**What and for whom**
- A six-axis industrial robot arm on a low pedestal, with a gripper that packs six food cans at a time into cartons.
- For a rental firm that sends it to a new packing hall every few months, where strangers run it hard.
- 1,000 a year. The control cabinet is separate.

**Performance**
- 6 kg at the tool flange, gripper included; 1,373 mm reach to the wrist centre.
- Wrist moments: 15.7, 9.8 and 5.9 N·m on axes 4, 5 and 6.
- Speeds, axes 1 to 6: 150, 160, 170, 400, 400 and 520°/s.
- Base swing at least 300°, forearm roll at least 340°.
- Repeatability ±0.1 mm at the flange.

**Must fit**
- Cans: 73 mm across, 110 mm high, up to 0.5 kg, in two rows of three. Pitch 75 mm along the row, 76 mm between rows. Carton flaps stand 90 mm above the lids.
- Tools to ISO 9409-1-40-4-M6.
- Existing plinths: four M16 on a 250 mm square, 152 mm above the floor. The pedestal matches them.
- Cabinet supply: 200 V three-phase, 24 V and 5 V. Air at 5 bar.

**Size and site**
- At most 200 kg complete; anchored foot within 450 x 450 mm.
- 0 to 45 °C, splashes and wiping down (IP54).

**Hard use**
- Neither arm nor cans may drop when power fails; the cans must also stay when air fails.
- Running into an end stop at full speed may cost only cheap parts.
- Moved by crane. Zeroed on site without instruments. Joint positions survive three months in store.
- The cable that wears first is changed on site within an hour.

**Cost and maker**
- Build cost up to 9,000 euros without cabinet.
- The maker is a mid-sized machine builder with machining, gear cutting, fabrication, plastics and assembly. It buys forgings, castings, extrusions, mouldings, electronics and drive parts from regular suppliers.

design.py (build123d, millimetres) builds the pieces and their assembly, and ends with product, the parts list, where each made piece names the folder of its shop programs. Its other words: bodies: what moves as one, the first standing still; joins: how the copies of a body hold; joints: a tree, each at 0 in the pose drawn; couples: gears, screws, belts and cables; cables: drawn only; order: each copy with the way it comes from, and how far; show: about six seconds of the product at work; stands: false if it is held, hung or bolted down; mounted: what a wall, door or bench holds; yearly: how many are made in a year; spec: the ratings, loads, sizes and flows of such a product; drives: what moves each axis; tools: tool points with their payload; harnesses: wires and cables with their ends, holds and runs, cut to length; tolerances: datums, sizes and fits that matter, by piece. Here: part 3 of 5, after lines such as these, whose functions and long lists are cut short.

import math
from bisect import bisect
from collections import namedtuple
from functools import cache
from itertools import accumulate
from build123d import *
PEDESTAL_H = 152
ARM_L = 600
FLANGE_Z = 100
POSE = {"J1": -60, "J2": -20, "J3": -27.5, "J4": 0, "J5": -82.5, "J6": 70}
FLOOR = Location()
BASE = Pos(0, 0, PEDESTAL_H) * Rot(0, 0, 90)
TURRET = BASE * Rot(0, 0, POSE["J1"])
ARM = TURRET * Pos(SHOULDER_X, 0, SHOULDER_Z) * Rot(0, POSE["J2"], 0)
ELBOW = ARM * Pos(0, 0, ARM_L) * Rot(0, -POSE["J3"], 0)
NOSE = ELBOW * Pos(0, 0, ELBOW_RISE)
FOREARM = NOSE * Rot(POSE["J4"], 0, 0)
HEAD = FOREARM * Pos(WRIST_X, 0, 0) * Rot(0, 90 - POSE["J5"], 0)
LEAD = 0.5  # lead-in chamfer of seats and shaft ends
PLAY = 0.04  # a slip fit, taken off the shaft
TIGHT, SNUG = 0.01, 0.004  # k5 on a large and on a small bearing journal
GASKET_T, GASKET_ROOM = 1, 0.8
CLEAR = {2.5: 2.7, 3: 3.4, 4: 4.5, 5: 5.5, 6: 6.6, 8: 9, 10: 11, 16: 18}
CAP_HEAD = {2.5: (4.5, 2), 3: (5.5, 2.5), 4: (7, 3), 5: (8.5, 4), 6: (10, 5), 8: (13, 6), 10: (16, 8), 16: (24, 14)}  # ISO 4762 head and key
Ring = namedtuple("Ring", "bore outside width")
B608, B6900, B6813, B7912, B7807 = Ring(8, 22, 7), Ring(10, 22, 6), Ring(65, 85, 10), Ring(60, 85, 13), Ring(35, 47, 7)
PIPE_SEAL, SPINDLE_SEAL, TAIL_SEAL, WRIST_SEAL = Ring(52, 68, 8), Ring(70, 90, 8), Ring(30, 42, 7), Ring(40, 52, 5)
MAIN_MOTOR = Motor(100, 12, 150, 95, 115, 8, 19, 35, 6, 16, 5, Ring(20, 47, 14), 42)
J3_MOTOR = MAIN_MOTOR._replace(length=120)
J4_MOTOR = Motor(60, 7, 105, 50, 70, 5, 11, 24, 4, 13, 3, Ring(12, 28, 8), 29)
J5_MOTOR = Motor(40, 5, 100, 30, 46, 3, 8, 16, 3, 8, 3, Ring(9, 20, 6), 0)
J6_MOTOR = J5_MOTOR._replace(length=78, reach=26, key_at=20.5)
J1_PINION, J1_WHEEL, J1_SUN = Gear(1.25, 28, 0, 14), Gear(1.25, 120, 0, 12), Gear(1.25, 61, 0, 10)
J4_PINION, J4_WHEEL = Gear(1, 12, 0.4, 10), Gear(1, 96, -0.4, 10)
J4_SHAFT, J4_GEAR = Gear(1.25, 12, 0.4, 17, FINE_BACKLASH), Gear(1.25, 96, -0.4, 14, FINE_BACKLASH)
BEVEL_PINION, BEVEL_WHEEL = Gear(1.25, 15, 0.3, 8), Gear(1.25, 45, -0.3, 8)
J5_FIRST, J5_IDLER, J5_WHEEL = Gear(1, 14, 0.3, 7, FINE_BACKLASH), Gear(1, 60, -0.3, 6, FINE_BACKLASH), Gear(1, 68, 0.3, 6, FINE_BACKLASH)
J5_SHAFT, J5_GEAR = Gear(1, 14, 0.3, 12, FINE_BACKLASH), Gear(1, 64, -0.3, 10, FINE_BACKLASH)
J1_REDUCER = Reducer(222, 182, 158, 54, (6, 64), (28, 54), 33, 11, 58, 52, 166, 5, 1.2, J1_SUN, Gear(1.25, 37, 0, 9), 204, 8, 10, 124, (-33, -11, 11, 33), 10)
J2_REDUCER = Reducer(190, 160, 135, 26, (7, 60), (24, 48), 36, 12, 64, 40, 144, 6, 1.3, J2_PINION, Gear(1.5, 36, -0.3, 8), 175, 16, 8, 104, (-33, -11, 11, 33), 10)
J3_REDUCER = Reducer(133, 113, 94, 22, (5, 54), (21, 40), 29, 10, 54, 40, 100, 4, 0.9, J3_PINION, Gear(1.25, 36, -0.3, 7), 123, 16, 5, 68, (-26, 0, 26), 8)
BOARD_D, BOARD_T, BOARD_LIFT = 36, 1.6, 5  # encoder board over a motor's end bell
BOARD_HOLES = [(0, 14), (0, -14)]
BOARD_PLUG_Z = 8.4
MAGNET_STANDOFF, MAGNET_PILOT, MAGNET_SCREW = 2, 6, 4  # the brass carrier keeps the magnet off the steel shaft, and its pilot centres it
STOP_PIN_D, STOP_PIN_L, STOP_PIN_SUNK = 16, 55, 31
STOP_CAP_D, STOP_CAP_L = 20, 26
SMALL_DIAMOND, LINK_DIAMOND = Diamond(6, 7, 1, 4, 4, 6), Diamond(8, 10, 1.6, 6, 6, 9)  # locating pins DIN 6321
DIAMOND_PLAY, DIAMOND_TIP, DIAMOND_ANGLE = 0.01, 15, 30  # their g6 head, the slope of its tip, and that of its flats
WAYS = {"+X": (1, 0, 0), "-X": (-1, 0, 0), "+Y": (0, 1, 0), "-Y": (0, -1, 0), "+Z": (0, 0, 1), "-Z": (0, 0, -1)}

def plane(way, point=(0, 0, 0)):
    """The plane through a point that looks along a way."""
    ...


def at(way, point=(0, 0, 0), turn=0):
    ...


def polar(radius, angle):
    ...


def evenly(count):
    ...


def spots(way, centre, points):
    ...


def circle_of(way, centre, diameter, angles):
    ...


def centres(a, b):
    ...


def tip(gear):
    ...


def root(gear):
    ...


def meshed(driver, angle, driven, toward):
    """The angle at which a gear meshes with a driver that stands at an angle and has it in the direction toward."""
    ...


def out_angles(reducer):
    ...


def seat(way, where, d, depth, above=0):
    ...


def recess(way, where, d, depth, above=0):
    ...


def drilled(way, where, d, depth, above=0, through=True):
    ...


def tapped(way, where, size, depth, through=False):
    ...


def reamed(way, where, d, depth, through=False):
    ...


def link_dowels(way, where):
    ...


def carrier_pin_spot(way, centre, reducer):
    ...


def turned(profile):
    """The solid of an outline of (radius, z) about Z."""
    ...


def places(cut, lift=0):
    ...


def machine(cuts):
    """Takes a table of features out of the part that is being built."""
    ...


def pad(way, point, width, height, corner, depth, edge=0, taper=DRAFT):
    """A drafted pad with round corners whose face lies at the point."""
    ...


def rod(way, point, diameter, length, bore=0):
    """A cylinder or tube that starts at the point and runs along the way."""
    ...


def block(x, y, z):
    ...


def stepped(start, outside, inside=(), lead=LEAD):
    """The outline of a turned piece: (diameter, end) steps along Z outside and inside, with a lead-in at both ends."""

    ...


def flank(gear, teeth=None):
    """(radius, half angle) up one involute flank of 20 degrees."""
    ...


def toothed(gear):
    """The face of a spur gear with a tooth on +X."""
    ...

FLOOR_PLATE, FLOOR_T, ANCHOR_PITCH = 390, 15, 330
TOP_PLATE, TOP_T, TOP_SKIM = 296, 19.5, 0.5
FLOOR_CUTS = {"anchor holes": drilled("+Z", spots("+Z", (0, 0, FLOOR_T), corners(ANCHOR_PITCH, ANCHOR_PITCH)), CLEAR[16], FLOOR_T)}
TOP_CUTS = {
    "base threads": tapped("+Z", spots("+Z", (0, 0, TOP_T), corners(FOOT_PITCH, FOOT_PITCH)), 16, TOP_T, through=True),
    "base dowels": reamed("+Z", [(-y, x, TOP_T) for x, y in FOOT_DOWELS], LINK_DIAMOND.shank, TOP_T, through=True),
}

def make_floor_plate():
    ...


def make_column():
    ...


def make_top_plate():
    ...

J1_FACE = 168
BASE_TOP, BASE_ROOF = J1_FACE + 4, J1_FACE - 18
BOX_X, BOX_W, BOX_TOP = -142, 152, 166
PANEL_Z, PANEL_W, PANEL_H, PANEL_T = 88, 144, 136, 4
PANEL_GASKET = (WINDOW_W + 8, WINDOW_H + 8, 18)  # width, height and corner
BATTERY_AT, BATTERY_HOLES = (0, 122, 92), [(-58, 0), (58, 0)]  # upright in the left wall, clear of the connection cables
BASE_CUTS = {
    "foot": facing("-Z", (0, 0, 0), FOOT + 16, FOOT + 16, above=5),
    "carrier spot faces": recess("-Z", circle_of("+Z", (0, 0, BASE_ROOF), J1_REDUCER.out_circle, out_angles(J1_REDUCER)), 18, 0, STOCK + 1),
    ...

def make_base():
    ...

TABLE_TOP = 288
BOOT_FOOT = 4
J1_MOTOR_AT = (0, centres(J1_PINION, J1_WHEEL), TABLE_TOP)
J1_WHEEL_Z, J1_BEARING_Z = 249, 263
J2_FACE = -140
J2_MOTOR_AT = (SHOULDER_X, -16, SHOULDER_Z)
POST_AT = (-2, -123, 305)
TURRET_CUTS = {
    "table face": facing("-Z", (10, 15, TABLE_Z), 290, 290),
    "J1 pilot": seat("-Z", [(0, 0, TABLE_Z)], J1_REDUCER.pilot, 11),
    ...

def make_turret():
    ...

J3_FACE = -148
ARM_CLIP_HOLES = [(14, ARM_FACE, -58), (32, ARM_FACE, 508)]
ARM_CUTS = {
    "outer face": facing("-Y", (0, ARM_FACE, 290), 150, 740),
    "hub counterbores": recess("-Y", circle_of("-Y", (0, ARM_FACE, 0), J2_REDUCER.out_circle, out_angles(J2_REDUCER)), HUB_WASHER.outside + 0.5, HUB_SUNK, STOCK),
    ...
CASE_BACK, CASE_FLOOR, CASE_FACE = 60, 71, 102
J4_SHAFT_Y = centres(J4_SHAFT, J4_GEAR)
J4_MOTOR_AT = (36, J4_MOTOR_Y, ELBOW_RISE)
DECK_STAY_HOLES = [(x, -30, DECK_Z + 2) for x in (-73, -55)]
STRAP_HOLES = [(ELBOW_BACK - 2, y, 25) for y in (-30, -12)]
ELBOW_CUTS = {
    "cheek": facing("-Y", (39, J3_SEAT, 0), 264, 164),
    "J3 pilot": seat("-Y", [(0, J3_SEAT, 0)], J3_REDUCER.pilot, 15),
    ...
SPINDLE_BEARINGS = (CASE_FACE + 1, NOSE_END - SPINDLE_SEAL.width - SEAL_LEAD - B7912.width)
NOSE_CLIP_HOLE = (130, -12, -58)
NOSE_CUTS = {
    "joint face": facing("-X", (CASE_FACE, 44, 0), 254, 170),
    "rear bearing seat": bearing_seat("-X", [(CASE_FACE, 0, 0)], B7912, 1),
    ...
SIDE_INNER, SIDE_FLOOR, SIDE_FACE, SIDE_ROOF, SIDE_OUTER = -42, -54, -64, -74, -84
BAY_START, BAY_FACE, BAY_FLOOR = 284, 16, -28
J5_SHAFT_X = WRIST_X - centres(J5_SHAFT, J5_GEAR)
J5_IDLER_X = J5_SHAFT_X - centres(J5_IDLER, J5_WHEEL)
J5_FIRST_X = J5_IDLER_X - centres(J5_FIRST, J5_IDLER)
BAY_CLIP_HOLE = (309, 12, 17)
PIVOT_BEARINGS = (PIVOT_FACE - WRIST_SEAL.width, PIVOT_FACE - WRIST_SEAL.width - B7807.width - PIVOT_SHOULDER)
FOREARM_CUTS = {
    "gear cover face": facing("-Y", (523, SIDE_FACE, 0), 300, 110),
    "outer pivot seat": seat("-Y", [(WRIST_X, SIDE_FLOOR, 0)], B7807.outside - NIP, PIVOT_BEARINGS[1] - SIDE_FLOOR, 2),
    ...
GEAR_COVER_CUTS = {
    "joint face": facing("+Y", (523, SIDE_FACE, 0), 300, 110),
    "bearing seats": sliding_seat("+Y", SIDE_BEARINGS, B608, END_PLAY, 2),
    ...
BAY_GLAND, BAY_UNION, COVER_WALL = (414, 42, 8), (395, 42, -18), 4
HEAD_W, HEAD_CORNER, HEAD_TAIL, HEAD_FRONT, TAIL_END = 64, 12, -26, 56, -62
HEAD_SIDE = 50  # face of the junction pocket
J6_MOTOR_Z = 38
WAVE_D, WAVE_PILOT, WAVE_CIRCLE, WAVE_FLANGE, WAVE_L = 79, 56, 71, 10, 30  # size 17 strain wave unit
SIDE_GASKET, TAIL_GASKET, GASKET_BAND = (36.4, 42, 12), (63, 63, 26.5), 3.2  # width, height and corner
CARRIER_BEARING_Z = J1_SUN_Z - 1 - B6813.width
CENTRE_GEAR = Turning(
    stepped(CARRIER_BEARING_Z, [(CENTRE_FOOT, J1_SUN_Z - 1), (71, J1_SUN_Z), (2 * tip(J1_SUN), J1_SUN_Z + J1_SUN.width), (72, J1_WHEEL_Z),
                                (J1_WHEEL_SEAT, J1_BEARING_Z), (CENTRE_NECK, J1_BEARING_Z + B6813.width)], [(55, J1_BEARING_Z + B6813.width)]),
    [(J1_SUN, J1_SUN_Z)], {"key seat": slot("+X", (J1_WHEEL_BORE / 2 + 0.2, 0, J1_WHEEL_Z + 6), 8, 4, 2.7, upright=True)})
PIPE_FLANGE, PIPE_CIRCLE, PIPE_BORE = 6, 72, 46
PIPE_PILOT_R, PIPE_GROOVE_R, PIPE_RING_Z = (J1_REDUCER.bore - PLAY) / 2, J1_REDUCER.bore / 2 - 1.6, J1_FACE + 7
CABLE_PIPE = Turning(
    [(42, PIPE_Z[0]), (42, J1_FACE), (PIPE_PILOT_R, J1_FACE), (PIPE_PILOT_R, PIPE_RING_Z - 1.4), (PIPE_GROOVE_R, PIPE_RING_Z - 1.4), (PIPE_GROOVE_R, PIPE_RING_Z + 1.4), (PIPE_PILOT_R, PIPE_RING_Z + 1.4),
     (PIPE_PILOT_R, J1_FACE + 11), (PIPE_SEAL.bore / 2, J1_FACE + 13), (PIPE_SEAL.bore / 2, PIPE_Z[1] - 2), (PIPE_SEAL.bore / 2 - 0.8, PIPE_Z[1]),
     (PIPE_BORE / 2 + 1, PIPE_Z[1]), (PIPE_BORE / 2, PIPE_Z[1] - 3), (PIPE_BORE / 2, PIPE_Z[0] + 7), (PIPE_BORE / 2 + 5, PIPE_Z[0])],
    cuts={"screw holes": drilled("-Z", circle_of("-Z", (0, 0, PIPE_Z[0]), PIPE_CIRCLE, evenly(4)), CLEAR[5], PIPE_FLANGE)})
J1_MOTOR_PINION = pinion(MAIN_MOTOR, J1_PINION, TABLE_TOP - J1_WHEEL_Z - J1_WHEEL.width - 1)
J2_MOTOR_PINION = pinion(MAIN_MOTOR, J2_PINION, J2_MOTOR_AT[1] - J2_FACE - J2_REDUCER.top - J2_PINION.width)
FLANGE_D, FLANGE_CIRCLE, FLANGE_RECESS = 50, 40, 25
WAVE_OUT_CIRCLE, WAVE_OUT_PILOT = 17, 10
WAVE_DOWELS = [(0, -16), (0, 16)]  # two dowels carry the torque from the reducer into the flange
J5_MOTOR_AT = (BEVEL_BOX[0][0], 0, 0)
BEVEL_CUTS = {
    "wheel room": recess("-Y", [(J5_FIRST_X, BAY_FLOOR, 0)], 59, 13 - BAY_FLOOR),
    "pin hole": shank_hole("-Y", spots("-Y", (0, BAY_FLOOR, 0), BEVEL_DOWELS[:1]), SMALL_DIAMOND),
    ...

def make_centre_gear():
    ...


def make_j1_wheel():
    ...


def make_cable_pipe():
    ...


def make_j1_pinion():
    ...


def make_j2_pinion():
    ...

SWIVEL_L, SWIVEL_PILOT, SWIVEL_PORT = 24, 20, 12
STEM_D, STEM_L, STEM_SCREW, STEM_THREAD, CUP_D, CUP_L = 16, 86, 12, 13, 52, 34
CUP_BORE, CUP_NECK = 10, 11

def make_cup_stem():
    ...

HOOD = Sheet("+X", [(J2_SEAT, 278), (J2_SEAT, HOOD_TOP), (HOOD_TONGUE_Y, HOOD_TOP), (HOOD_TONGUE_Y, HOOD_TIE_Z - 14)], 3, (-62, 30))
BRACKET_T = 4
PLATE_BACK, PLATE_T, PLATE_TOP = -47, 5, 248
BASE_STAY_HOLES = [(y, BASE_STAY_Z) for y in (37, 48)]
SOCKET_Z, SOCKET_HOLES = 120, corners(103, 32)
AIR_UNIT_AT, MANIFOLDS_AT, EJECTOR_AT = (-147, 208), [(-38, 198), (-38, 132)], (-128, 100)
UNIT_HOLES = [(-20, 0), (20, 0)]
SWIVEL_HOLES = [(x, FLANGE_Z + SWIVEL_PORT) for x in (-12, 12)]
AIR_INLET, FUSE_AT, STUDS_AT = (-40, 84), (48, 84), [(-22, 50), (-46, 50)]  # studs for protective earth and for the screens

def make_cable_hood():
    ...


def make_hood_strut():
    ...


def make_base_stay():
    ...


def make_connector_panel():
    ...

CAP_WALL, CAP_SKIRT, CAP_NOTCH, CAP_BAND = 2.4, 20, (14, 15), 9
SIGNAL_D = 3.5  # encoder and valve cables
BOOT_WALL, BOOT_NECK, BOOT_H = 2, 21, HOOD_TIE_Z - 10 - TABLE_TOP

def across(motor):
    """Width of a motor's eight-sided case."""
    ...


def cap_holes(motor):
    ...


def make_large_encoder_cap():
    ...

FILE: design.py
def make_stop_cap():
    with BuildPart() as part:
        add(turned(stepped(0, [(STOP_CAP_D, STOP_CAP_L)], [(STOP_PIN_D - 0.6, STOP_PIN_L - STOP_PIN_SUNK), (0, STOP_CAP_L)], lead=0)))
        fillet(part.edges().sort_by(Axis.Z)[-1], 3)
    return part.part


def boot_form(inset):
    """A cone and a neck, taken in all round by the inset."""
    foot, neck = PIPE_SEAL.bore / 2 + 5 - inset, BOOT_NECK / 2 + BOOT_WALL - inset
    return turned([(0, 0), (foot + 0.2, 0), (foot, 2 * BOOT_FOOT), (neck + 0.2, BOOT_H - 6), (neck, BOOT_H), (0, BOOT_H)])


def make_pipe_boot():
    """Sits in the turret over the pipe's seal, and sheds water from the bundle"""
    with BuildPart() as part:
        add(boot_form(0))
        add(turned(stepped(0, [(PIPE_SEAL.outside + 0.6, BOOT_FOOT)], lead=0)))
        add(boot_form(BOOT_WALL), mode=Mode.SUBTRACT)
    return part.part


def cap_gasket(motor):
    with BuildPart() as part:
        with BuildSketch():
            Circle(across(motor) / 2)
            Circle(across(motor) / 2 - CAP_BAND, mode=Mode.SUBTRACT)
            with Locations(*cap_holes(motor)):
                Circle(CLEAR[3] / 2, mode=Mode.SUBTRACT)
        extrude(amount=GASKET_T)
    return part.part


def make_large_cap_gasket():
    return cap_gasket(MAIN_MOTOR)


def make_small_cap_gasket():
    return cap_gasket(J4_MOTOR)


def gasket(width, height, corner):
    with BuildPart() as part:
        with BuildSketch():
            RectangleRounded(width, height, corner)
            offset(amount=-GASKET_BAND, mode=Mode.SUBTRACT)
        extrude(amount=GASKET_T)
    return part.part


def make_panel_gasket():
    return gasket(*PANEL_GASKET)


def make_side_gasket():
    return gasket(*SIDE_GASKET)


def make_tail_gasket():
    return gasket(*TAIL_GASKET)


def make_encoder_board():
    with BuildPart() as part:
        with BuildSketch():
            Circle(BOARD_D / 2)
            with Locations(*BOARD_HOLES):
                Circle(CLEAR[2.5] / 2, mode=Mode.SUBTRACT)
        extrude(amount=BOARD_T)
    return part.part


# ---------------------------------------------------------------- bought: servo motors (flange on z = 0, shaft along +Z)
def power_socket(motor):
    return across(motor) / 2 + 8, 0, 22 - motor.length if motor.cap else -J6_MOTOR_Z


def motor_cuts(motor):
    end = -motor.length
    corner_holes = circle_of("-Z", (0, 0, -motor.flange), motor.circle, evenly(4))
    cuts = {"flange": tapped("-Z", corner_holes, motor.screw, motor.flange, through=True) if motor is J6_MOTOR else drilled("-Z", corner_holes, CLEAR[motor.screw], motor.flange),
            "board": tapped("-Z", spots("-Z", (0, 0, end - BOARD_LIFT), BOARD_HOLES), 2.5, 6, through=True)}
    if motor.cap:
        cuts["cap"] = tapped("-Z", spots("-Z", (0, 0, end), cap_holes(motor)), 3, 7, through=True)
    return cuts


def motor_rooms(motor):
    """Bore of the case, and where winding and brake begin and end."""
    front, rear = -motor.bearing.width - 3, motor.bearing.width + 3 - motor.length
    split = round(front + 0.72 * (rear - front))
    return round(0.86 * across(motor)), (split, front), (rear, split - 4)


@cache
def motor_case(motor):
    bore, (_, front), (rear, _) = motor_rooms(motor)
    end, spigot = -motor.length, 6 if motor.cap else 3
    with BuildPart() as part:
        with BuildSketch():
            RectangleRounded(motor.frame, motor.frame, motor.flange - 2)
        extrude(amount=-motor.flange)
        with BuildSketch():
            RegularPolygon(across(motor) / 2, 8, major_radius=False, rotation=22.5)
        extrude(amount=end)
        add(turned(stepped(-1, [(motor.pilot - PLAY, spigot)])))
        add([rod("-Z", (x, y, end), 5, BOARD_LIFT) for x, y in BOARD_HOLES])
        if motor.cap:
            add(rod("+Z", (0, 0, 1.5), motor.pilot, 2.8, bore=motor.pilot - 3.2), mode=Mode.SUBTRACT)
            add(rod("-X", power_socket(motor), 17, 10))
        else:
            add(pad("+X", power_socket(motor), 11, 12, 1, 9, taper=0))
        way = motor.bearing.bore + 1
        add(turned(stepped(end, [(way, end + 3), (motor.bearing.outside, rear), (bore, front), (motor.bearing.outside, -3), (way, spigot)], lead=0)), mode=Mode.SUBTRACT)
        machine(motor_cuts(motor))
    return part.part


@cache
def motor_stator(motor):
    bore, (low, high), _ = motor_rooms(motor)
    turns = round(bore / 10)
    return turned(stepped(low, [(bore - 6, low + turns), (bore, high - turns - 1), (bore - 6, high - 1)], [(round(0.58 * bore), high - 1)]))


@cache
def motor_brake(motor):
    bore, _, (low, high) = motor_rooms(motor)
    return turned(stepped(low, [(bore, high)], [(motor.bearing.bore + 4, high)]))


@cache
def motor_bearing(motor):
    return rod("+Z", (0, 0, 0), motor.bearing.outside, motor.bearing.width, motor.bearing.bore)


def rotor_cuts(motor):
    tail = MAGNET_STANDOFF - motor.length
    return {"end": tapped("+Z", [(0, 0, motor.reach)], motor.end_screw, 3 * motor.end_screw, through=True),
            "magnet pilot": seat("-Z", [(0, 0, tail)], MAGNET_PILOT, 3), "magnet": tapped("-Z", [(0, 0, tail + 3)], MAGNET_SCREW, 7, through=True)}


@cache
def motor_rotor(motor):
    bore, (low, high), (_, lining) = motor_rooms(motor)
    turns, journal = round(bore / 10), motor.bearing.bore - PLAY
    with BuildPart() as part:
        add(turned(stepped(MAGNET_STANDOFF - motor.length, [(journal, lining + 0.2), (bore - 8, lining + 2.2), (journal, low + turns), (round(0.58 * bore) - 1, high - turns - 1),
                                                 (journal, 0), (motor.shaft - 2 * TIGHT, motor.reach)])))
        with BuildSketch(plane("+X", (0, 0, motor.key_at))):
            SlotOverall(2.5 * motor.key, motor.key - 2 * TIGHT, rotation=90)
        extrude(amount=motor.shaft / 2 + 0.4 * motor.key)
        machine(rotor_cuts(motor))
    return part.part


def keyed_bore(motor, depth):
    """The blind bore of a hub that stands on z = 0, with a DIN 6885 keyway for a motor's shaft."""
    return [rod("+Z", (0, 0, 0), motor.shaft, depth), block((0, motor.shaft / 2 + 1.4), (-motor.key / 2, motor.key / 2), (0, 3 * motor.key))]


@cache
def encoder_magnet():
    with BuildPart() as part:
        with BuildSketch(Plane.XY.offset(-MAGNET_STANDOFF)):
            RegularPolygon(4, 6, major_radius=False)
        extrude(amount=MAGNET_STANDOFF + 2.5)
        add(turned(stepped(-MAGNET_STANDOFF - 9, [(MAGNET_SCREW, -MAGNET_STANDOFF - 2.5), (MAGNET_PILOT - 2 * TIGHT, 0)], lead=0.3)))
    return part.part


# ---------------------------------------------------------------- bought: cycloidal reducers (output face on z = 0)
MAIN_BEARING_W, SEAL_WALL = 9, 4


def crank_radius(reducer):
    return centres(reducer.sun, reducer.planet)


def disc_zone(reducer):
    return reducer.middle - reducer.disc - 1, reducer.middle + reducer.disc + 1


def crank_d(reducer):
    return round(reducer.pin_circle / 9)


def posts(reducer, grow=0):
    """The two posts that join the carrier's halves, round its screws."""
    with BuildSketch() as sketch:
        for side in (0, 180):
            arc = Edge.make_three_point_arc(*[polar(reducer.out_circle / 2, side + a) for a in (reducer.out_angles[0], 0, reducer.out_angles[-1])])
            SlotArc(arc, reducer.out_screw + 5 + 2 * grow)
    return sketch.sketch


def case_cuts(reducer):
    return {"case": drilled("-Z", circle_of("-Z", (0, 0, reducer.flange[0]), reducer.case_circle, evenly(reducer.case_screws)), CLEAR[reducer.case_screw], reducer.flange[1] - reducer.flange[0])}


def carrier_cuts(reducer):
    cuts = {"output": tapped("-Z", circle_of("-Z", (0, 0, 0), reducer.out_circle, out_angles(reducer)), reducer.out_screw, 20, through=True)}
    if reducer is J3_REDUCER:
        cuts["output"] = drilled("+Z", circle_of("+Z", (0, 0, reducer.top), reducer.out_circle, out_angles(reducer)), CLEAR[reducer.out_screw], reducer.top)
    if reducer is not J1_REDUCER:
        cuts["pin hole"] = link_dowels("-Z", carrier_pin_spot("+Z", (0, 0, 0), reducer))
    else:
        cuts["pipe"] = tapped("-Z", circle_of("-Z", (0, 0, 0), PIPE_CIRCLE, evenly(4)), 5, 12, through=True)
        cuts["bearing"] = seat("+Z", [(0, 0, reducer.top)], B6813.outside, B6813.width)
        cuts["relief"] = recess("+Z", [(0, 0, reducer.top)], 78, B6813.width + 1)
    return cuts


def output_seal(reducer):
    """The lip seal in the case's mouth, ahead of the main bearing; it runs on the carrier"""
    return Ring(reducer.output, reducer.pilot - 2 * SEAL_WALL, disc_zone(reducer)[0] - MAIN_BEARING_W - reducer.case[0])


def reducer_case(reducer):
    seal = output_seal(reducer)
    with BuildPart() as part:
        add(turned(stepped(reducer.case[0], [(reducer.pilot, reducer.flange[0]), (reducer.outside, reducer.flange[1]), (reducer.pilot - PLAY, reducer.case[1])],
                           [(seal.outside, reducer.case[0] + seal.width), (reducer.pin_circle, reducer.case[1])])))
        add(rod("+Z", (0, 0, reducer.top), 2 * (crank_radius(reducer) + tip(reducer.planet) + 1), 10), mode=Mode.SUBTRACT)
        add(rod("+Z", (0, 0, reducer.flange[1] + 3), reducer.pilot, 2.8, bore=reducer.pilot - 3.2), mode=Mode.SUBTRACT)
        with BuildSketch(Plane.XY.offset(reducer.middle)):
            with PolarLocations(reducer.pin_circle / 2, reducer.pins):
                Circle(reducer.pin / 2)
        extrude(amount=reducer.disc + 0.5, both=True)
        machine(case_cuts(reducer))
    return part.part


def main_bearing_bore(reducer):
    return round(0.87 * reducer.pin_circle)


def reducer_bearing(reducer):
    return rod("+Z", (0, 0, 0), reducer.pin_circle, MAIN_BEARING_W, main_bearing_bore(reducer))


def reducer_carrier(reducer):
    low, high = disc_zone(reducer)
    journal = main_bearing_bore(reducer) - PLAY
    with BuildPart() as part:
        add(turned(stepped(0, [(reducer.output - PLAY, low - MAIN_BEARING_W - 0.1), (journal, low)], [(reducer.bore, low)])))
        add(turned(stepped(high, [(journal, high + MAIN_BEARING_W + 0.1), (reducer.pin_circle - 0.1, reducer.top)], [(reducer.bore, reducer.top)])))
        with BuildSketch(Plane.XY.offset(low)):
            add(posts(reducer))
        extrude(amount=high - low)
        add([rod("+Z", (0, side * crank_radius(reducer), low - 10), crank_d(reducer), reducer.top) for side in (-1, 1)], mode=Mode.SUBTRACT)
        machine(carrier_cuts(reducer))
    return part.part


def reducer_crank(reducer):
    """A crankshaft with two opposed eccentrics and its spur gear."""
    low, high = disc_zone(reducer)
    with BuildPart() as part:
        add(rod("+Z", (0, 0, low - 9.9), crank_d(reducer) - PLAY, reducer.top + 10.9 - low))
        add(rod("+Z", (reducer.throw, 0, low + 0.1), crank_d(reducer) + 6 - PLAY, reducer.disc + 0.6))
        add(rod("-Z", (-reducer.throw, 0, high - 0.1), crank_d(reducer) + 6 - PLAY, reducer.disc + 0.6))
        with BuildSketch(Plane.XY.offset(reducer.top + 1)):
            add(toothed(reducer.planet))
        extrude(amount=reducer.planet.width)
    return part.part


def reducer_disc(reducer):
    """A disc with one lobe fewer than the case has pins."""
    count, radius, points = reducer.pins, reducer.pin_circle / 2, []
    for k in range(8 * (count - 1) + 1):
        angle = k * 45 / (count - 1)
        normal = (Vector(polar(radius, angle)) - Vector(polar(reducer.throw * count, count * angle))).normalized()
        points.append(Vector(polar(radius, angle)) - Vector(polar(reducer.throw, count * angle)) - normal * (reducer.pin / 2 + 0.15))
    with BuildPart() as part:
        with BuildSketch():
            add(Face(Wire([Edge.make_three_point_arc(*points[k:k + 3]) for k in range(0, len(points) - 1, 2)])))
            Circle(reducer.bore / 2 + 2, mode=Mode.SUBTRACT)
            with GridLocations(0, 2 * crank_radius(reducer), 1, 2):
                Circle(crank_d(reducer) / 2 + 3, mode=Mode.SUBTRACT)
            add(posts(reducer, reducer.throw + 0.5), mode=Mode.SUBTRACT)
        extrude(amount=reducer.disc)
    return part.part

# ---------------------------------------------------------------- bought: strain wave unit, bevel pair, air swivel
WAVE_CUTS = {"case": drilled("+Z", circle_of("+Z", (0, 0, WAVE_FLANGE), WAVE_CIRCLE, evenly(6)), CLEAR[4], WAVE_FLANGE)}
FLEX_CUTS = {"output": tapped("+Z", circle_of("+Z", (0, 0, WAVE_L), WAVE_OUT_CIRCLE, evenly(6)), 4, 7, through=True), "pilot": seat("+Z", [(0, 0, WAVE_L)], WAVE_OUT_PILOT, 4),
             "dowels": reamed("+Z", spots("+Z", (0, 0, WAVE_L), WAVE_DOWELS), 4, 5.5)}
GENERATOR_Z = (-2, 11)
BEVEL_HUB_BACK, BEVEL_NOSE = 39, 21  # from the cone's tip
BEVEL_SHIM = 0.5  # between the motor shaft's end and the bottom of the pinion's bore; it is picked to set the mounting distance
RING_CUTS = {"stay": tapped("+Y", [(x, HEAD_SIDE, z - FLANGE_Z) for x, z in SWIVEL_HOLES], 4, 8, through=True)}


def circular_spline():
    with BuildPart() as part:
        add(turned(stepped(-4, [(WAVE_PILOT - PLAY, 0), (WAVE_D, WAVE_FLANGE), (62, WAVE_L - 2)], [(44, 18), (56, 26), (43, WAVE_L - 2)])))
        machine(WAVE_CUTS)
    return part.part


def flexspline():
    with BuildPart() as part:
        add(turned(stepped(-2, [(43.8, 17.9), (42 - PLAY, 26.1), (42.8, WAVE_L)], [(42, 16), (0, WAVE_L)], lead=0.3)))
        machine(FLEX_CUTS)
    return part.part


def wave_generator():
    low, high = GENERATOR_Z
    with BuildPart() as part:
        add(turned(stepped(low, [(41.9, 5), (18, high)], [(CLEAR[J6_MOTOR.end_screw], high)])))
        with Locations((0, 0, low)):
            add(keyed_bore(J6_MOTOR, J6_MOTOR_Z + J6_MOTOR.reach - HEAD_FRONT - low), mode=Mode.SUBTRACT)
    return part.part


def bevel_gear(gear, mate, hub, bore, front, keyway=None):
    """A straight bevel gear whose cone has its tip at the origin; hub is its outline behind the teeth."""
    cone = math.atan2(gear.teeth, mate.teeth)
    heel = gear.module * math.hypot(gear.teeth, mate.teeth) / 2
    spur = gear._replace(teeth=gear.teeth / math.cos(cone))
    pitch, toe = spur.module * spur.teeth / 2, 1 - gear.width / heel

    def on_cone(height, side=0):
        return Vector(heel * math.sin(cone) + height * math.cos(cone), side, heel * math.cos(cone) - height * math.sin(cone))

    side = [polar(r, half) for r, half in flank(spur)]
    side = [(root(spur) - 0.5, side[0][1]), *side]
    outline = [on_cone(x - pitch, y) for x, y in side] + [on_cone(x - pitch, -y) for x, y in side[::-1]]
    tooth = Solid.make_loft([Wire.make_polygon([p * f for p in outline]) for f in (toe + 0.005, 0.995)], ruled=True)
    foot = on_cone(root(spur) - pitch)
    front = front or foot.Z * toe
    face = [(bore / 2, front)] + [(foot.X * toe - min(3, front - foot.Z * toe + 1), front)] * (front > foot.Z * toe)
    with BuildPart() as part:
        add(turned([*face, (foot.X * toe, foot.Z * toe), (foot.X, foot.Z), *hub, (bore / 2, hub[-1][1])]))
        with PolarLocations(0, gear.teeth):
            add(tooth)
        if keyway:
            add(block((0, keyway[1]), (-keyway[0] / 2, keyway[0] / 2), (0, hub[-1][1])), mode=Mode.SUBTRACT)
    return part.part


def bevel_pinion():
    with BuildPart() as part:
        add(bevel_gear(BEVEL_PINION, BEVEL_WHEEL, [(8.5, 30), (8.5, BEVEL_HUB_BACK)], CLEAR[J5_MOTOR.end_screw], BEVEL_NOSE))
        with Locations(at("-Z", (0, 0, BEVEL_HUB_BACK))):
            add(keyed_bore(J5_MOTOR, J5_MOTOR.reach + BEVEL_SHIM + BEVEL_HUB_BACK - J5_FIRST_X + J5_MOTOR_AT[0]), mode=Mode.SUBTRACT)
    return part.part


def swivel_spool():
    with BuildPart() as part:
        add(turned(stepped(-4, [(FLANGE_RECESS - PLAY, 0), (56, 2), (FLANGE_D - PLAY, SWIVEL_L - 2), (56, SWIVEL_L), (SWIVEL_PILOT - PLAY, SWIVEL_L + 2)])))
        add(rod("+Z", (FLANGE_CIRCLE / 2, 0, -5), 6 - 2 * TIGHT, SWIVEL_L + 10))
        add([rod("+Z", spot, CLEAR[6], SWIVEL_L) for spot in circle_of("+Z", (0, 0, 0), FLANGE_CIRCLE, evenly(4))], mode=Mode.SUBTRACT)
        add(rod("+Z", (0, 0, SWIVEL_PORT - 3), 6, SWIVEL_L), mode=Mode.SUBTRACT)
        add(rod("+Y", (0, 0, SWIVEL_PORT), 4, 30), mode=Mode.SUBTRACT)
    return part.part


def swivel_ring():
    bore = FLANGE_D
    with BuildPart() as part:
        add(turned(stepped(2.1, [(59, SWIVEL_L - 2.1)], [(bore, SWIVEL_PORT - 2.5), (bore + 4, SWIVEL_PORT + 2.5), (bore, SWIVEL_L - 2.1)])))
        add(block((-17, 17), (27.5, HEAD_SIDE), (SWIVEL_PORT - 8, SWIVEL_PORT + 8)))
        add(rod("+Y", (0, HEAD_SIDE, SWIVEL_PORT), 10, 10))
        add(rod("+Y", (0, 20, SWIVEL_PORT), 4, 50), mode=Mode.SUBTRACT)
        machine(RING_CUTS)
    return part.part


def suction_cup():
    rim = CUP_D / 2
    return turned([(CUP_BORE / 2, 2), (CUP_BORE / 2 + 1.5, 0), (11, 0), (11, 9), (rim - 3, 15), (15, 23), (rim, CUP_L - 1), (rim, CUP_L), (rim - 2, CUP_L), (12, 23), (rim - 7, 15.5), (9, CUP_NECK), (CUP_BORE / 2, CUP_NECK)])


# ---------------------------------------------------------------- bought: air units (back on z = 0), plugs, battery
UNIT_CUTS = {"back": tapped("-Z", spots("-Z", (0, 0, 0), UNIT_HOLES), 4, 9, through=True)}
PORT_Z, SHUT_OFF_X, MANIFOLD_L, EJECTOR_L, VALVE_PITCH = 20, -72, 84, 76, 22
MANIFOLD_PORT, VALVE_OUTLET, VALVE_EXHAUST, EJECTOR_PORTS = MANIFOLD_L / 2 + 6, (16, 36), 27, (8, -8)


def air_unit():
    """Shut-off valve and filter regulator with bowl, knob and gauge."""
    with BuildPart() as part:
        add(pad("+Z", (0, 0, 42), 56, 56, 6, 42, edge=3, taper=0))
        add(pad("+Z", (SHUT_OFF_X, 0, 40), 36, 44, 5, 40, edge=3, taper=0))
        add(rod("+X", (SHUT_OFF_X - 24, 0, PORT_Z), 18, -SHUT_OFF_X))
        add(rod("+X", (0, MANIFOLDS_AT[0][1] - AIR_UNIT_AT[1], PORT_Z), 12, 34))
        add(at("+Y", (0, 0, 21)) * turned([(0, -72), (8, -72), (18, -62), (18, 0), (19, 0), (19, 48), (15, 54), (17, 56), (16, 80), (0, 80)]))
        add(turned([(0, 40), (25, 43), (25, 56), (22, 56), (22, 54), (0, 54)]))
        machine(UNIT_CUTS)
    return part.part


def manifold():
    with BuildPart() as part:
        add(pad("+Z", (0, 0, 34), MANIFOLD_L, 18, 2, 34, taper=0))
        add(rod("+X", (-MANIFOLD_PORT, 0, PORT_Z), 12, 2 * MANIFOLD_PORT))
        add(rod("+X", (-MANIFOLD_PORT, 0, PORT_Z), 6, 2 * MANIFOLD_PORT), mode=Mode.SUBTRACT)
        add(rod("-Z", (0, 0, 0), 8, 8))
        machine(UNIT_CUTS)
    return part.part


def solenoid_valve():
    """The lower port is the outlet, the upper one the exhaust."""
    with BuildPart() as part:
        add(pad("+Y", (0, 34, 17), 18, 26, 2, 25, edge=2, taper=0))
        add([rod("+Z", (0, y, 30), 9, 6, bore=4) for y in (VALVE_OUTLET[0], VALVE_EXHAUST)])
    return part.part


def ejector():
    """Vacuum leaves on -X; drive air and blow-off air enter on +X; the vacuum switch has its socket on the back."""
    with BuildPart() as part:
        add(pad("+Z", (0, 0, 28), EJECTOR_L, 34, 2, 28, taper=0))
        add([pad("+Z", (k * 14, 0, 36), 11, 30, 2, 8, taper=0) for k in range(-2, 3)])
        add([rod("+Z", (k * 14, 7, 36), 7, 4) for k in range(-2, 3)])
        add(rod("-X", (0, 0, PORT_Z), 12, EJECTOR_L / 2 + 6))
        add([rod("+X", (0, y, PORT_Z), 9, EJECTOR_L / 2 + 6) for y in EJECTOR_PORTS])
        add(rod("-Z", (0, 0, 0), 8, 8))
        machine(UNIT_CUTS)
    return part.part


SOCKET_H, PLUG_L, PLUG_GLANDS = 24, 44, (-6, 26)


def base_socket():
    with BuildPart() as part:
        add(pad("+Z", (0, 0, 4), 113, 43, 4, 4, taper=0))
        add(pad("+Z", (0, 0, SOCKET_H), 93, 43, 5, SOCKET_H, taper=0))
        add(pad("-Z", (0, 0, -6), 82, 34, 3, 6, taper=0))
        add([rod("+Z", spot, CLEAR[4], 4) for spot in SOCKET_HOLES], mode=Mode.SUBTRACT)
        add(pad("-Z", (0, 0, SOCKET_H - 12), 82, 33, 3, 12, taper=0), mode=Mode.SUBTRACT)
    return part.part


def base_plug():
    with BuildPart() as part:
        add(pad("+Z", (0, 0, SOCKET_H + PLUG_L), 90, 40, 7, PLUG_L, edge=6))
        add(pad("-Z", (0, 0, SOCKET_H - 11), 82, 33, 3, 11, taper=0))
        add([rod("+Y", (x, 0, SOCKET_H + 24), 26, 40) for x in PLUG_GLANDS])
    return part.part


CELL_D, CELL_L = 25.5, 50  # IEC LR14
CELLS = [(k * 26.4, 0) for k in (-1.5, -0.5, 0.5, 1.5)]


def battery_flange():
    with BuildPart() as part:
        with BuildSketch():
            RectangleRounded(124, 34, 8)
            with Locations(*BATTERY_HOLES):
                Circle(CLEAR[3] / 2, mode=Mode.SUBTRACT)
        extrude(amount=3)
    return part.part


def battery_case():
    with BuildPart() as part:
        add(battery_flange())
        with BuildSketch():
            SlotOverall(108, 29)
        extrude(amount=-CELL_L)
        add([rod("-Z", (x, y, 3), 26.2, CELL_L) for x, y in CELLS], mode=Mode.SUBTRACT)
    return part.part


# ---------------------------------------------------------------- bought: small parts
@cache
def screw(size, length):
    head, key = CAP_HEAD[size]
    with BuildPart() as part:
        add(turned(stepped(-length, [(size, 0), (head, size)], lead=min(0.1 * size, 0.6))))
        with BuildSketch(Plane.XY.offset(size)):
            RegularPolygon(key / 2, 6, major_radius=False)
        extrude(amount=-0.55 * size, mode=Mode.SUBTRACT)
    return part.part


@cache
def nut(size, flats, height):
    with BuildPart() as part:
        with BuildSketch():
            RegularPolygon(flats / 2, 6, major_radius=False)
            Circle(size / 2, mode=Mode.SUBTRACT)
        extrude(amount=height)
    return part.part


@cache
def anchor_bolt():
    # The shank goes on 110 into the concrete; it is drawn down to the floor
    with BuildPart() as part:
        with BuildSketch():
            RegularPolygon(10.5, 6, major_radius=False)
        extrude(amount=9)
        add(turned(stepped(-FLOOR_T, [(16, 0), (28, 2)])))
    return part.part


@cache
def set_screw(size, length):
    with BuildPart() as part:
        add(turned(stepped(-length, [(size, 0)])))
        with BuildSketch():
            RegularPolygon(size / 4, 6, major_radius=False)
        extrude(amount=-0.4 * size, mode=Mode.SUBTRACT)
    return part.part


@cache
def dowel(size, length):
    return turned(stepped(0, [(size + TIGHT, length)]))


def round_pin(pin):
    """A shank below z = 0, and a head with a tapered tip."""
    r, shank = (pin.head - DIAMOND_PLAY) / 2, (pin.shank + TIGHT) / 2
    return turned([(0, -pin.sunk), (shank - LEAD, -pin.sunk), (shank, LEAD - pin.sunk), (shank, 0), (r, 0), (r, pin.height - pin.taper),
                   (r - pin.taper * math.tan(math.radians(DIAMOND_TIP)), pin.height), (0, pin.height)])


@cache
def diamond_pin(pin):
    """Its head is relieved along X, so that it bears only on its two lands."""
    r = (pin.head - DIAMOND_PLAY) / 2
    flat = Vector(pin.land / 2, math.sqrt(r ** 2 - (pin.land / 2) ** 2)).dot(Vector(polar(1, DIAMOND_ANGLE)))
    with BuildPart() as part:
        add(round_pin(pin))
        with BuildSketch():
            for hand in (-1, 1):
                with PolarLocations(flat, 2, hand * DIAMOND_ANGLE):
                    Rectangle(pin.head, pin.head, align=(Align.MIN, Align.CENTER))
        extrude(amount=pin.height, mode=Mode.SUBTRACT)
    return part.part


@cache
def bulkhead_union():
    return turned(stepped(-14, [(12, 0), (17, 5), (12, 16)], [(6, 16)]))


@cache
def air_elbow():
    with BuildPart() as part:
        add(turned(stepped(-25, [(11, -14), (6 + PLAY, -2)])))
        add(rod("+X", (0, 0, -19.5), 10, 10))
        add([rod(way, (0, 0, -19.5), 4, 20) for way in ("+X", "+Z")], mode=Mode.SUBTRACT)
    return part.part


@cache
def port_plug(size):
    return turned(stepped(-5, [(size + PLAY, 0), (size + 3, 3)]))


def key(size, length):
    with BuildPart() as part:
        with BuildSketch():
            SlotOverall(length, size, rotation=90)
        extrude(amount=size)
    return part.part


def race(ring):
    return ring.bore + 0.32 * (ring.outside - ring.bore)


@cache
def inner_ring(ring):
    return rod("+Z", (0, 0, 0), race(ring), ring.width, ring.bore)


@cache
def outer_ring(ring):
    low, high, rim = race(ring) / 2 + 0.02, ring.outside / 2, ring.outside / 2 - 0.11 * (ring.outside - ring.bore)
    return turned([(low, 0.3), (rim, 0.3), (rim, 0), (high, 0), (high, ring.width), (rim, ring.width), (rim, ring.width - 0.3), (low, ring.width - 0.3)])


def ball_row(ring, play=0):
    """The balls of a deep-groove bearing as one band; they hold a ring that has a sliding fit"""
    return rod("+Z", (0, 0, ring.width / 4 - play), ring.outside - 0.25 * (ring.outside - ring.bore) + 2 * play, ring.width / 2 + 2 * play, ring.bore + 1)


@cache
def deep_groove_rings(ring):
    return inner_ring(ring) + ball_row(ring), outer_ring(ring) - ball_row(ring, PLAY)


def lip_seal(ring):
    """The lip is drawn 0.1 into its shaft, and the rim 0.1 into its seat."""
    lip, rim = ring.bore / 2 - 0.1, ring.outside / 2 + 0.1
    return turned([(lip + 1, 0), (rim, 0), (rim, ring.width), (rim - 1.5, ring.width), (rim - 1.5, 1.5), (lip + 2.5, 1.5), (lip + 1.5, ring.width - 1), (lip, ring.width - 1), (lip, ring.width - 2)])


def bore_cap(ring):
    """Its shut face lies on z = 0, and its rim is drawn 0.1 into its seat."""
    return turned(stepped(-ring.width, [(ring.outside + 0.2, 0)], [(ring.bore, -1.5), (0, 0)]))


@cache
def o_ring(pilot):
    return Solid.make_torus(pilot / 2 - 0.8, 1)


GROMMET_X = (-6, 1.5)  # from the cap's rim
GLAND_THREAD, GLAND_L = 8, 19


@cache
def cap_grommet():
    """Slides into a cap's notch, with a lip on each side of the wall."""
    width, height = CAP_NOTCH
    with BuildPart() as part:
        add(pad("+Z", (sum(GROMMET_X) / 2, 0, height + 0.2), 6.5, width + 0.4, 0.2, height + 0.2))
        add([block(x, (-width / 2 - 2, width / 2 + 2), (0, height + 1.5)) for x in ((GROMMET_X[0], GROMMET_X[0] + 1.4), (GROMMET_X[1] - 1.4, GROMMET_X[1]))])
        add(rod("+X", (GROMMET_X[0] - 1, 0, BOARD_PLUG_Z - GASKET_ROOM), SIGNAL_D, 10), mode=Mode.SUBTRACT)
    return part.part


@cache
def cable_gland():
    # The two holes of its sealing insert are drawn as one bore
    with BuildPart() as part:
        add(turned(stepped(-GLAND_THREAD, [(16, GLAND_L)], lead=1)))
        add([nut(10, 20, 3), Pos(0, 0, 6) * nut(10, 20, 9)])
        add(turned(stepped(-GLAND_THREAD, [(11, 8), (8, GLAND_L)], lead=0)), mode=Mode.SUBTRACT)
    return part.part


Clip = namedtuple("Clip", "bore reach width")
ARM_CLIP, BAY_CLIP = Clip(30, 25, 20), Clip(12, 17, 12)


@cache
def p_clip(clip):
    """Its screw stands at the origin and its cable runs along Y."""
    centre = (-clip.reach, -clip.width / 2, clip.bore / 2 + 2)
    with BuildPart() as part:
        add(block((-clip.reach, 7), (-clip.width / 2, clip.width / 2), (0, 3)))
        add(rod("+Y", centre, clip.bore + 3.8, clip.width))
        add(rod("+Y", centre, clip.bore, clip.width), mode=Mode.SUBTRACT)
        add(rod("+Z", (0, 0, 0), CLEAR[6], 3), mode=Mode.SUBTRACT)
    return part.part


# ---------------------------------------------------------------- where the drives stand
Stage = namedtuple("Stage", "carrier case cranks discs bearings seal sun")


def stage(reducer, carrier, turn):
    """Places of a reducer's parts when its case stands at an angle to its carrier, and the angle of its sun gear."""
    crank, (low, high) = reducer.pins * turn, disc_zone(reducer)
    case = carrier * Rot(0, 0, turn)
    return Stage(carrier, case,
                 [carrier * Pos(0, side * crank_radius(reducer), 0) * Rot(0, 0, crank) for side in (1, -1)],
                 [carrier * Pos(*polar(reducer.throw, crank + half), z) * Rot(0, 0, half) for half, z in ((0, low + 0.3), (180, reducer.middle + 0.7))],
                 [case * Pos(0, 0, z) for z in (low - MAIN_BEARING_W, high)],
                 case * Pos(0, 0, reducer.flange[1] + 4.4), meshed(reducer.planet, crank, reducer.sun, -90))


J1 = stage(J1_REDUCER, BASE * Pos(0, 0, J1_FACE), POSE["J1"])
J2 = stage(J2_REDUCER, ARM * at("+Y", (0, J2_FACE, 0)), -POSE["J2"])
J3 = stage(J3_REDUCER, ARM * at("+Y", (0, J3_FACE, ARM_L)), -POSE["J3"])
CENTRE = BASE * Rot(0, 0, J1.sun)
ROLL = FOREARM * at("+X")
J4_SHAFT_TURN = meshed(J4_GEAR, POSE["J4"], J4_SHAFT, 0)
LAYSHAFT = NOSE * at("+X", (0, J4_SHAFT_Y, 0), J4_SHAFT_TURN)
PIVOT = HEAD * at("-Y")
J5_SHAFT_TURN = meshed(J5_GEAR, POSE["J5"] - 90, J5_SHAFT, 180)
J5_IDLER_TURN = meshed(J5_WHEEL, J5_SHAFT_TURN, J5_IDLER, 180)
J5_FIRST_TURN = meshed(J5_IDLER, J5_IDLER_TURN, J5_FIRST, 180)
SECOND, IDLER, FIRST = (FOREARM * at("-Y", (x, 0, 0), turn) for x, turn in ((J5_SHAFT_X, J5_SHAFT_TURN), (J5_IDLER_X, J5_IDLER_TURN), (J5_FIRST_X, J5_FIRST_TURN)))
WAVE = HEAD * Pos(0, 0, HEAD_FRONT)

M1, M2, M3 = TURRET * at("-Z", J1_MOTOR_AT, -90), TURRET * at("-Y", J2_MOTOR_AT, -90), ELBOW * at("-Y")
M4, M5, M6 = ELBOW * at("+X", J4_MOTOR_AT, 180), FOREARM * at("+X", J5_MOTOR_AT, 90), HEAD * at("+Z", (0, 0, J6_MOTOR_Z), 90)
R1 = M1 * Rot(0, 0, -meshed(J1_WHEEL, J1.sun - POSE["J1"], J1_PINION, 90))
R2 = M2 * Rot(0, 0, 90 - J2.sun - POSE["J2"])
R3 = M3 * Rot(0, 0, -J3.sun - POSE["J3"])
R4 = M4 * Rot(0, 0, meshed(J4_WHEEL, J4_SHAFT_TURN, J4_PINION, 0) - 180)
R5 = M5 * Rot(0, 0, 90 - 180 / BEVEL_PINION.teeth + (J5_FIRST_TURN - 180) * BEVEL_WHEEL.teeth / BEVEL_PINION.teeth)
R6 = M6
BEVEL = R5 * Pos(0, 0, J5_FIRST_X - J5_MOTOR_AT[0]) * Rot(180, 0, 0)
MOTORS = [(M1, MAIN_MOTOR), (M2, MAIN_MOTOR), (M3, J3_MOTOR), (M4, J4_MOTOR), (M5, J5_MOTOR), (M6, J6_MOTOR)]
ENDS = [place * at("-Z", (0, 0, -motor.length)) for place, motor in MOTORS]
CENTRE_BEARINGS = [CENTRE * Pos(0, 0, z) for z in (CARRIER_BEARING_Z, J1_BEARING_Z)]
ROLL_BEARINGS = [ROLL * Pos(0, 0, x) for x in SPINDLE_BEARINGS]
WRIST_BEARINGS = [PIVOT * Pos(0, 0, -y) for y in PIVOT_BEARINGS]
SHAFT_BEARINGS = [LAYSHAFT * Pos(0, 0, CASE_FLOOR - B6900.width), LAYSHAFT * Pos(0, 0, CASE_FACE), FIRST * Pos(0, 0, -BAY_FLOOR)]
SMALL_BEARINGS = [*(shaft * Pos(0, 0, -SIDE_FLOOR - B608.width) for shaft in (IDLER, SECOND)), *(shaft * Pos(0, 0, -SIDE_ROOF) for shaft in (FIRST, IDLER, SECOND))]


def on(frame, cut, lift=0):
    return [frame * place for place in places(cut, lift)]


def aimed(frame, cut, centring):
    """The place of a diamond pin in its hole, relieved toward the pilot or round dowel that centres the joint."""
    spot, way = Vector(cut.spots[0]), Vector(WAYS[cut.way])
    return frame * Plane(origin=spot, x_dir=way.cross(Vector(centring.spots[-1]) - spot).cross(way), z_dir=way).location


def outside_panel(y, z):
    return BASE * at("-X", (BOX_X - PANEL_T, y, z))


def on_plate(x, z):
    return ELBOW * at("-Y", (x, PLATE_BACK - PLATE_T, z))


def motor_bearings(place, motor):
    return [place * Pos(0, 0, z) * motor_bearing(motor) for z in (-3 - motor.bearing.width, 3 - motor.length)]


def end_of(turning):
    return Pos(0, 0, max(z for _, z in turning.profile))


STOPS = [*on(BASE, BASE_CUTS["stop hole"]), *on(TURRET, TURRET_CUTS["J1 stop hole"]), *on(TURRET, TURRET_CUTS["J2 stop holes"]), *on(ARM, ARM_CUTS["stop holes"]), *on(ELBOW, ELBOW_CUTS["stop hole"])]
GREASE_PLUGS = [*on(TURRET, TURRET_CUTS["grease threads"]), *on(TURRET, TURRET_CUTS["J2 grease threads"]), *on(ARM, ARM_CUTS["plug threads"]), *on(ELBOW, ELBOW_CUTS["grease thread"]),
                *on(NOSE, NOSE_CUTS["grease spot faces"]), *on(FOREARM, FOREARM_CUTS["grease thread"]), *on(FOREARM, GEAR_COVER_CUTS["grease thread"]), *on(FOREARM, BEVEL_CUTS["grease thread"])]
TOP, FOOT_PINS = Pos(0, 0, PEDESTAL_H - TOP_T), TOP_CUTS["base dowels"]
LINK_PINS = [*(aimed(ARM, ARM_CUTS[f"{joint} pin hole"], ARM_CUTS[f"{joint} pilot"]) for joint in ("J2", "J3")), aimed(TOP, FOOT_PINS, FOOT_PINS)]
COVER_PINS = FOREARM_CUTS["gear cover dowels"]
DOWELS = [on(ELBOW, ELBOW_CUTS["gear case dowels"], -10)[1], on(FOREARM, FOREARM_CUTS["bevel housing dowels"], -10)[1]]
DIAMOND_PINS = [aimed(NOSE, NOSE_CUTS["pin hole"], NOSE_CUTS["dowel hole"]), aimed(FOREARM, COVER_PINS, COVER_PINS), aimed(FOREARM, BEVEL_CUTS["pin hole"], BEVEL_CUTS["dowel hole"])]
CAPS = [place * Pos(0, 0, GASKET_ROOM) for place in ENDS[:4]]
GROMMETS = [cap * Pos(across(motor) / 2, 0, 0) for cap, (_, motor) in zip(CAPS, MOTORS)]
CLIPS = [TURRET * at("-Y", POST_AT), ARM * at("-Y", ARM_CLIP_HOLES[0], -22), ARM * at("-Y", ARM_CLIP_HOLES[1], -45), NOSE * at("-Z", NOSE_CLIP_HOLE, 135)]
BAY_CLIP_AT = FOREARM * at("+Y", BAY_CLIP_HOLE, -90)
DECK_STAY = ELBOW * Pos((Vector(DECK_STAY_HOLES[0]) + DECK_STAY_HOLES[1]) / 2)
STRAP = ELBOW * at("-X", STRAP_HOLES[0])
SOCKET, BATTERY, INLET = outside_panel(0, SOCKET_Z), BASE * at("+Y", BATTERY_AT, 90), outside_panel(*AIR_INLET) * Rot(0, 0, -45)
AIR_UNIT, EJECTOR, MANIFOLDS = on_plate(*AIR_UNIT_AT), on_plate(*EJECTOR_AT), [on_plate(*p) for p in MANIFOLDS_AT]
FUSE, STUDS, LUG_T = outside_panel(*FUSE_AT), [outside_panel(*spot) for spot in STUDS_AT], 0.8
VALVE_PLACES = [place * Pos(k * VALVE_PITCH, 0, 0) for place in MANIFOLDS for k in (-1.5, -0.5, 0.5, 1.5)]
GRIP_VALVES = (6, 7)  # suction and blow-off; the other six are spare, and plugged
SIDE_PLATE = HEAD * at("-Y", (0, HEAD_SIDE + 2, 0))
GLANDS, GLAND_WALLS = [FOREARM * at("+Y", BAY_GLAND), HEAD * at("+Y", (0, HEAD_SIDE + 2, 0), 30)], (COVER_WALL, 2)
UNION = FOREARM * at("+Y", BAY_UNION, 180)

if __name__ == "__main__":
    large_cap, large_gasket, board, stop_cap, stem, cup, valve, bank = (
        make_large_encoder_cap(), make_large_cap_gasket(), make_encoder_board(), make_stop_cap(), make_cup_stem(), suction_cup(), solenoid_valve(), manifold())
    crank, disc, main_bearing = cache(reducer_crank), cache(reducer_disc), cache(reducer_bearing)
    centre_inner, centre_outer = deep_groove_rings(B6813)
    assembly = Compound(children=[
        FLOOR * make_floor_plate(),  # Floor plate-1
        Pos(0, 0, FLOOR_T) * make_column(),  # Column-1
        TOP * make_top_plate(),  # Top plate-1
        *[p * anchor_bolt() for p in places(FLOOR_CUTS["anchor holes"])],  # Anchor bolt
        BASE * make_base(),  # Base-1
        on(TOP, FOOT_PINS)[1] * round_pin(LINK_DIAMOND),  # Link dowel-1
        *[p * diamond_pin(LINK_DIAMOND) for p in LINK_PINS],  # Link diamond pin
        BASE * at("+X", (BOX_X + GASKET_ROOM - GASKET_T, 0, PANEL_Z)) * make_panel_gasket(),  # Panel gasket-1
        *[p * rod("+Z", (0, 0, 0), 30, 3, 17) for p in on(BASE, BASE_CUTS["foot spot faces"])],  # Base washer
        *[p * screw(16, 35) for p in on(BASE, BASE_CUTS["foot spot faces"], 3)],  # Base bolt
        BASE * at("+X", (BOX_X - PANEL_T, 0, PANEL_Z)) * make_connector_panel(),  # Connector panel-1
        *[p * screw(5, 10) for p in on(BASE, BASE_CUTS["panel threads"], PANEL_T)],  # Panel screw
        SOCKET * base_socket(),  # Base socket-1
        SOCKET * base_plug(),  # Base plug-1
        *[SOCKET * Pos(x, y, 4) * screw(4, 8) for x, y in SOCKET_HOLES],  # Socket screw
        INLET * bulkhead_union(),  # Air inlet-1
        UNION * bulkhead_union(),  # Vacuum union-1
        *[p * air_elbow() for p in (INLET, UNION)],  # Air elbow
        *[p * rod("-Z", (0, 0, -wall), 17, 4, 12) for p, wall in ((INLET, PANEL_T), (FUSE, PANEL_T), (UNION, COVER_WALL))],  # Bulkhead nut
        FUSE * turned(stepped(-26, [(10, -12), (12, 0), (15, 9)])),  # Fuse holder-1
        *[p * screw(5, 12) for p in STUDS],  # Earth stud
        *[p * at("-Z", (0, 0, -PANEL_T - LUG_T)) * nut(5, 8, 4.7) for p in STUDS],  # Earth nut
        BATTERY * battery_case(),  # Battery case-1
        BATTERY * Pos(0, 0, 3) * battery_flange(),  # Battery lid-1
        *[BATTERY * rod("-Z", (x, y, 3), CELL_D, CELL_L) for x, y in CELLS],  # Cell
        *[BATTERY * Pos(x, y, 6) * screw(3, 12) for x, y in BATTERY_HOLES],  # Battery screw
        BASE * make_base_stay(),  # Base stay-1
        *[outside_panel(*spot) * screw(5, 16) for spot in BASE_STAY_HOLES],  # Panel stay screw
        *[BASE * at("+X", (BOX_X + BRACKET_T, *spot)) * nut(5, 8, 4.7) for spot in BASE_STAY_HOLES],  # Panel stay nut
        J1.case * reducer_case(J1_REDUCER),  # J1 pin case-1
        J1.carrier * reducer_carrier(J1_REDUCER),  # J1 carrier-1
        *[p * crank(J1_REDUCER) for p in J1.cranks],  # J1 crankshaft
        *[p * disc(J1_REDUCER) for p in J1.discs],  # J1 cycloid disc
        *[p * main_bearing(J1_REDUCER) for p in J1.bearings],  # J1 main bearing
        J1.seal * o_ring(J1_REDUCER.pilot),  # J1 O-ring-1
        J1.case * Pos(0, 0, J1_REDUCER.case[0]) * lip_seal(output_seal(J1_REDUCER)),  # J1 output seal-1
        *[p * screw(10, 45) for p in on(J1.case, case_cuts(J1_REDUCER)["case"])],  # J1 case screw
        *[p * screw(10, 35) for p in on(J1.carrier, carrier_cuts(J1_REDUCER)["output"], J1_FACE - BASE_ROOF)],  # J1 carrier screw
        BASE * make_cable_pipe(),  # Cable pipe-1
        BASE * Pos(0, 0, PIPE_RING_Z) * o_ring(J1_REDUCER.bore),  # Pipe O-ring-1
        *[p * screw(5, 16) for p in on(BASE, CABLE_PIPE.cuts["screw holes"])],  # Pipe screw
        TURRET * at("-Z", (0, 0, TABLE_TOP)) * lip_seal(PIPE_SEAL),  # Pipe seal-1
        TURRET * Pos(0, 0, TABLE_TOP) * make_pipe_boot(),  # Pipe boot-1
        CENTRE * make_centre_gear(),  # Centre gear-1
        CENTRE * make_j1_wheel(),  # J1 wheel-1

        *[p * key(4, 8) for p in on(CENTRE, CENTRE_GEAR.cuts["key seat"], -CENTRE_GEAR.cuts["key seat"].depth)],  # J1 key
        CENTRE_BEARINGS[0] * centre_inner,  # J1 input bearing inner-1
        CENTRE_BEARINGS[0] * centre_outer,  # J1 input bearing outer-1
        CENTRE_BEARINGS[1] * centre_inner,  # Centre bearing inner-1
        CENTRE_BEARINGS[1] * centre_outer,  # Centre bearing outer-1
        TURRET * make_turret(),  # Turret-1
        TURRET * make_cable_hood(),  # Cable hood-1
        TURRET * make_hood_strut(),  # Hood strut-1
        *[p * screw(6, 12) for p in (*on(TURRET, TURRET_CUTS["hood threads"], HOOD.thickness), *on(TURRET, TURRET_CUTS["strut thread"], BRACKET_T))],  # Hood screw
        *[p * motor_case(MAIN_MOTOR) for p in (M1, M2)],  # Main motor case
        *[p * motor_stator(MAIN_MOTOR) for p in (M1, M2)],  # Main motor stator
        *[p * motor_brake(MAIN_MOTOR) for p in (M1, M2)],  # Main motor brake
        *[*motor_bearings(M1, MAIN_MOTOR), *motor_bearings(M2, MAIN_MOTOR)],  # Main motor bearing
        *[p * motor_rotor(MAIN_MOTOR) for p in (R1, R2)],  # Main motor rotor
        *[p * Pos(0, 0, 2.9) * o_ring(MAIN_MOTOR.pilot) for p in (M1, M2, M3)],  # Motor O-ring
        *[p * screw(8, 25) for m in (M1, M2, M3) for p in on(m, motor_cuts(MAIN_MOTOR)["flange"])],  # Motor screw
        R1 * make_j1_pinion(),  # J1 pinion-1
        R1 * end_of(J1_MOTOR_PINION) * screw(5, 16),  # J1 pinion screw-1
        R2 * make_j2_pinion(),  # J2 pinion-1
        R2 * end_of(J2_MOTOR_PINION) * screw(5, 35),  # J2 pinion screw-1
        J2.case * reducer_case(J2_REDUCER),  # J2 pin case-1
        J2.carrier * reducer_carrier(J2_REDUCER),  # J2 carrier-1
        *[p * crank(J2_REDUCER) for p in J2.cranks],  # J2 crankshaft
        *[p * disc(J2_REDUCER) for p in J2.discs],  # J2 cycloid disc
        *[p * main_bearing(J2_REDUCER) for p in J2.bearings],  # J2 main bearing
        J2.seal * o_ring(J2_REDUCER.pilot),  # J2 O-ring-1
        J2.case * Pos(0, 0, J2_REDUCER.case[0]) * lip_seal(output_seal(J2_REDUCER)),  # J2 output seal-1
        *[p * screw(8, 35) for p in on(J2.case, case_cuts(J2_REDUCER)["case"])],  # J2 case screw
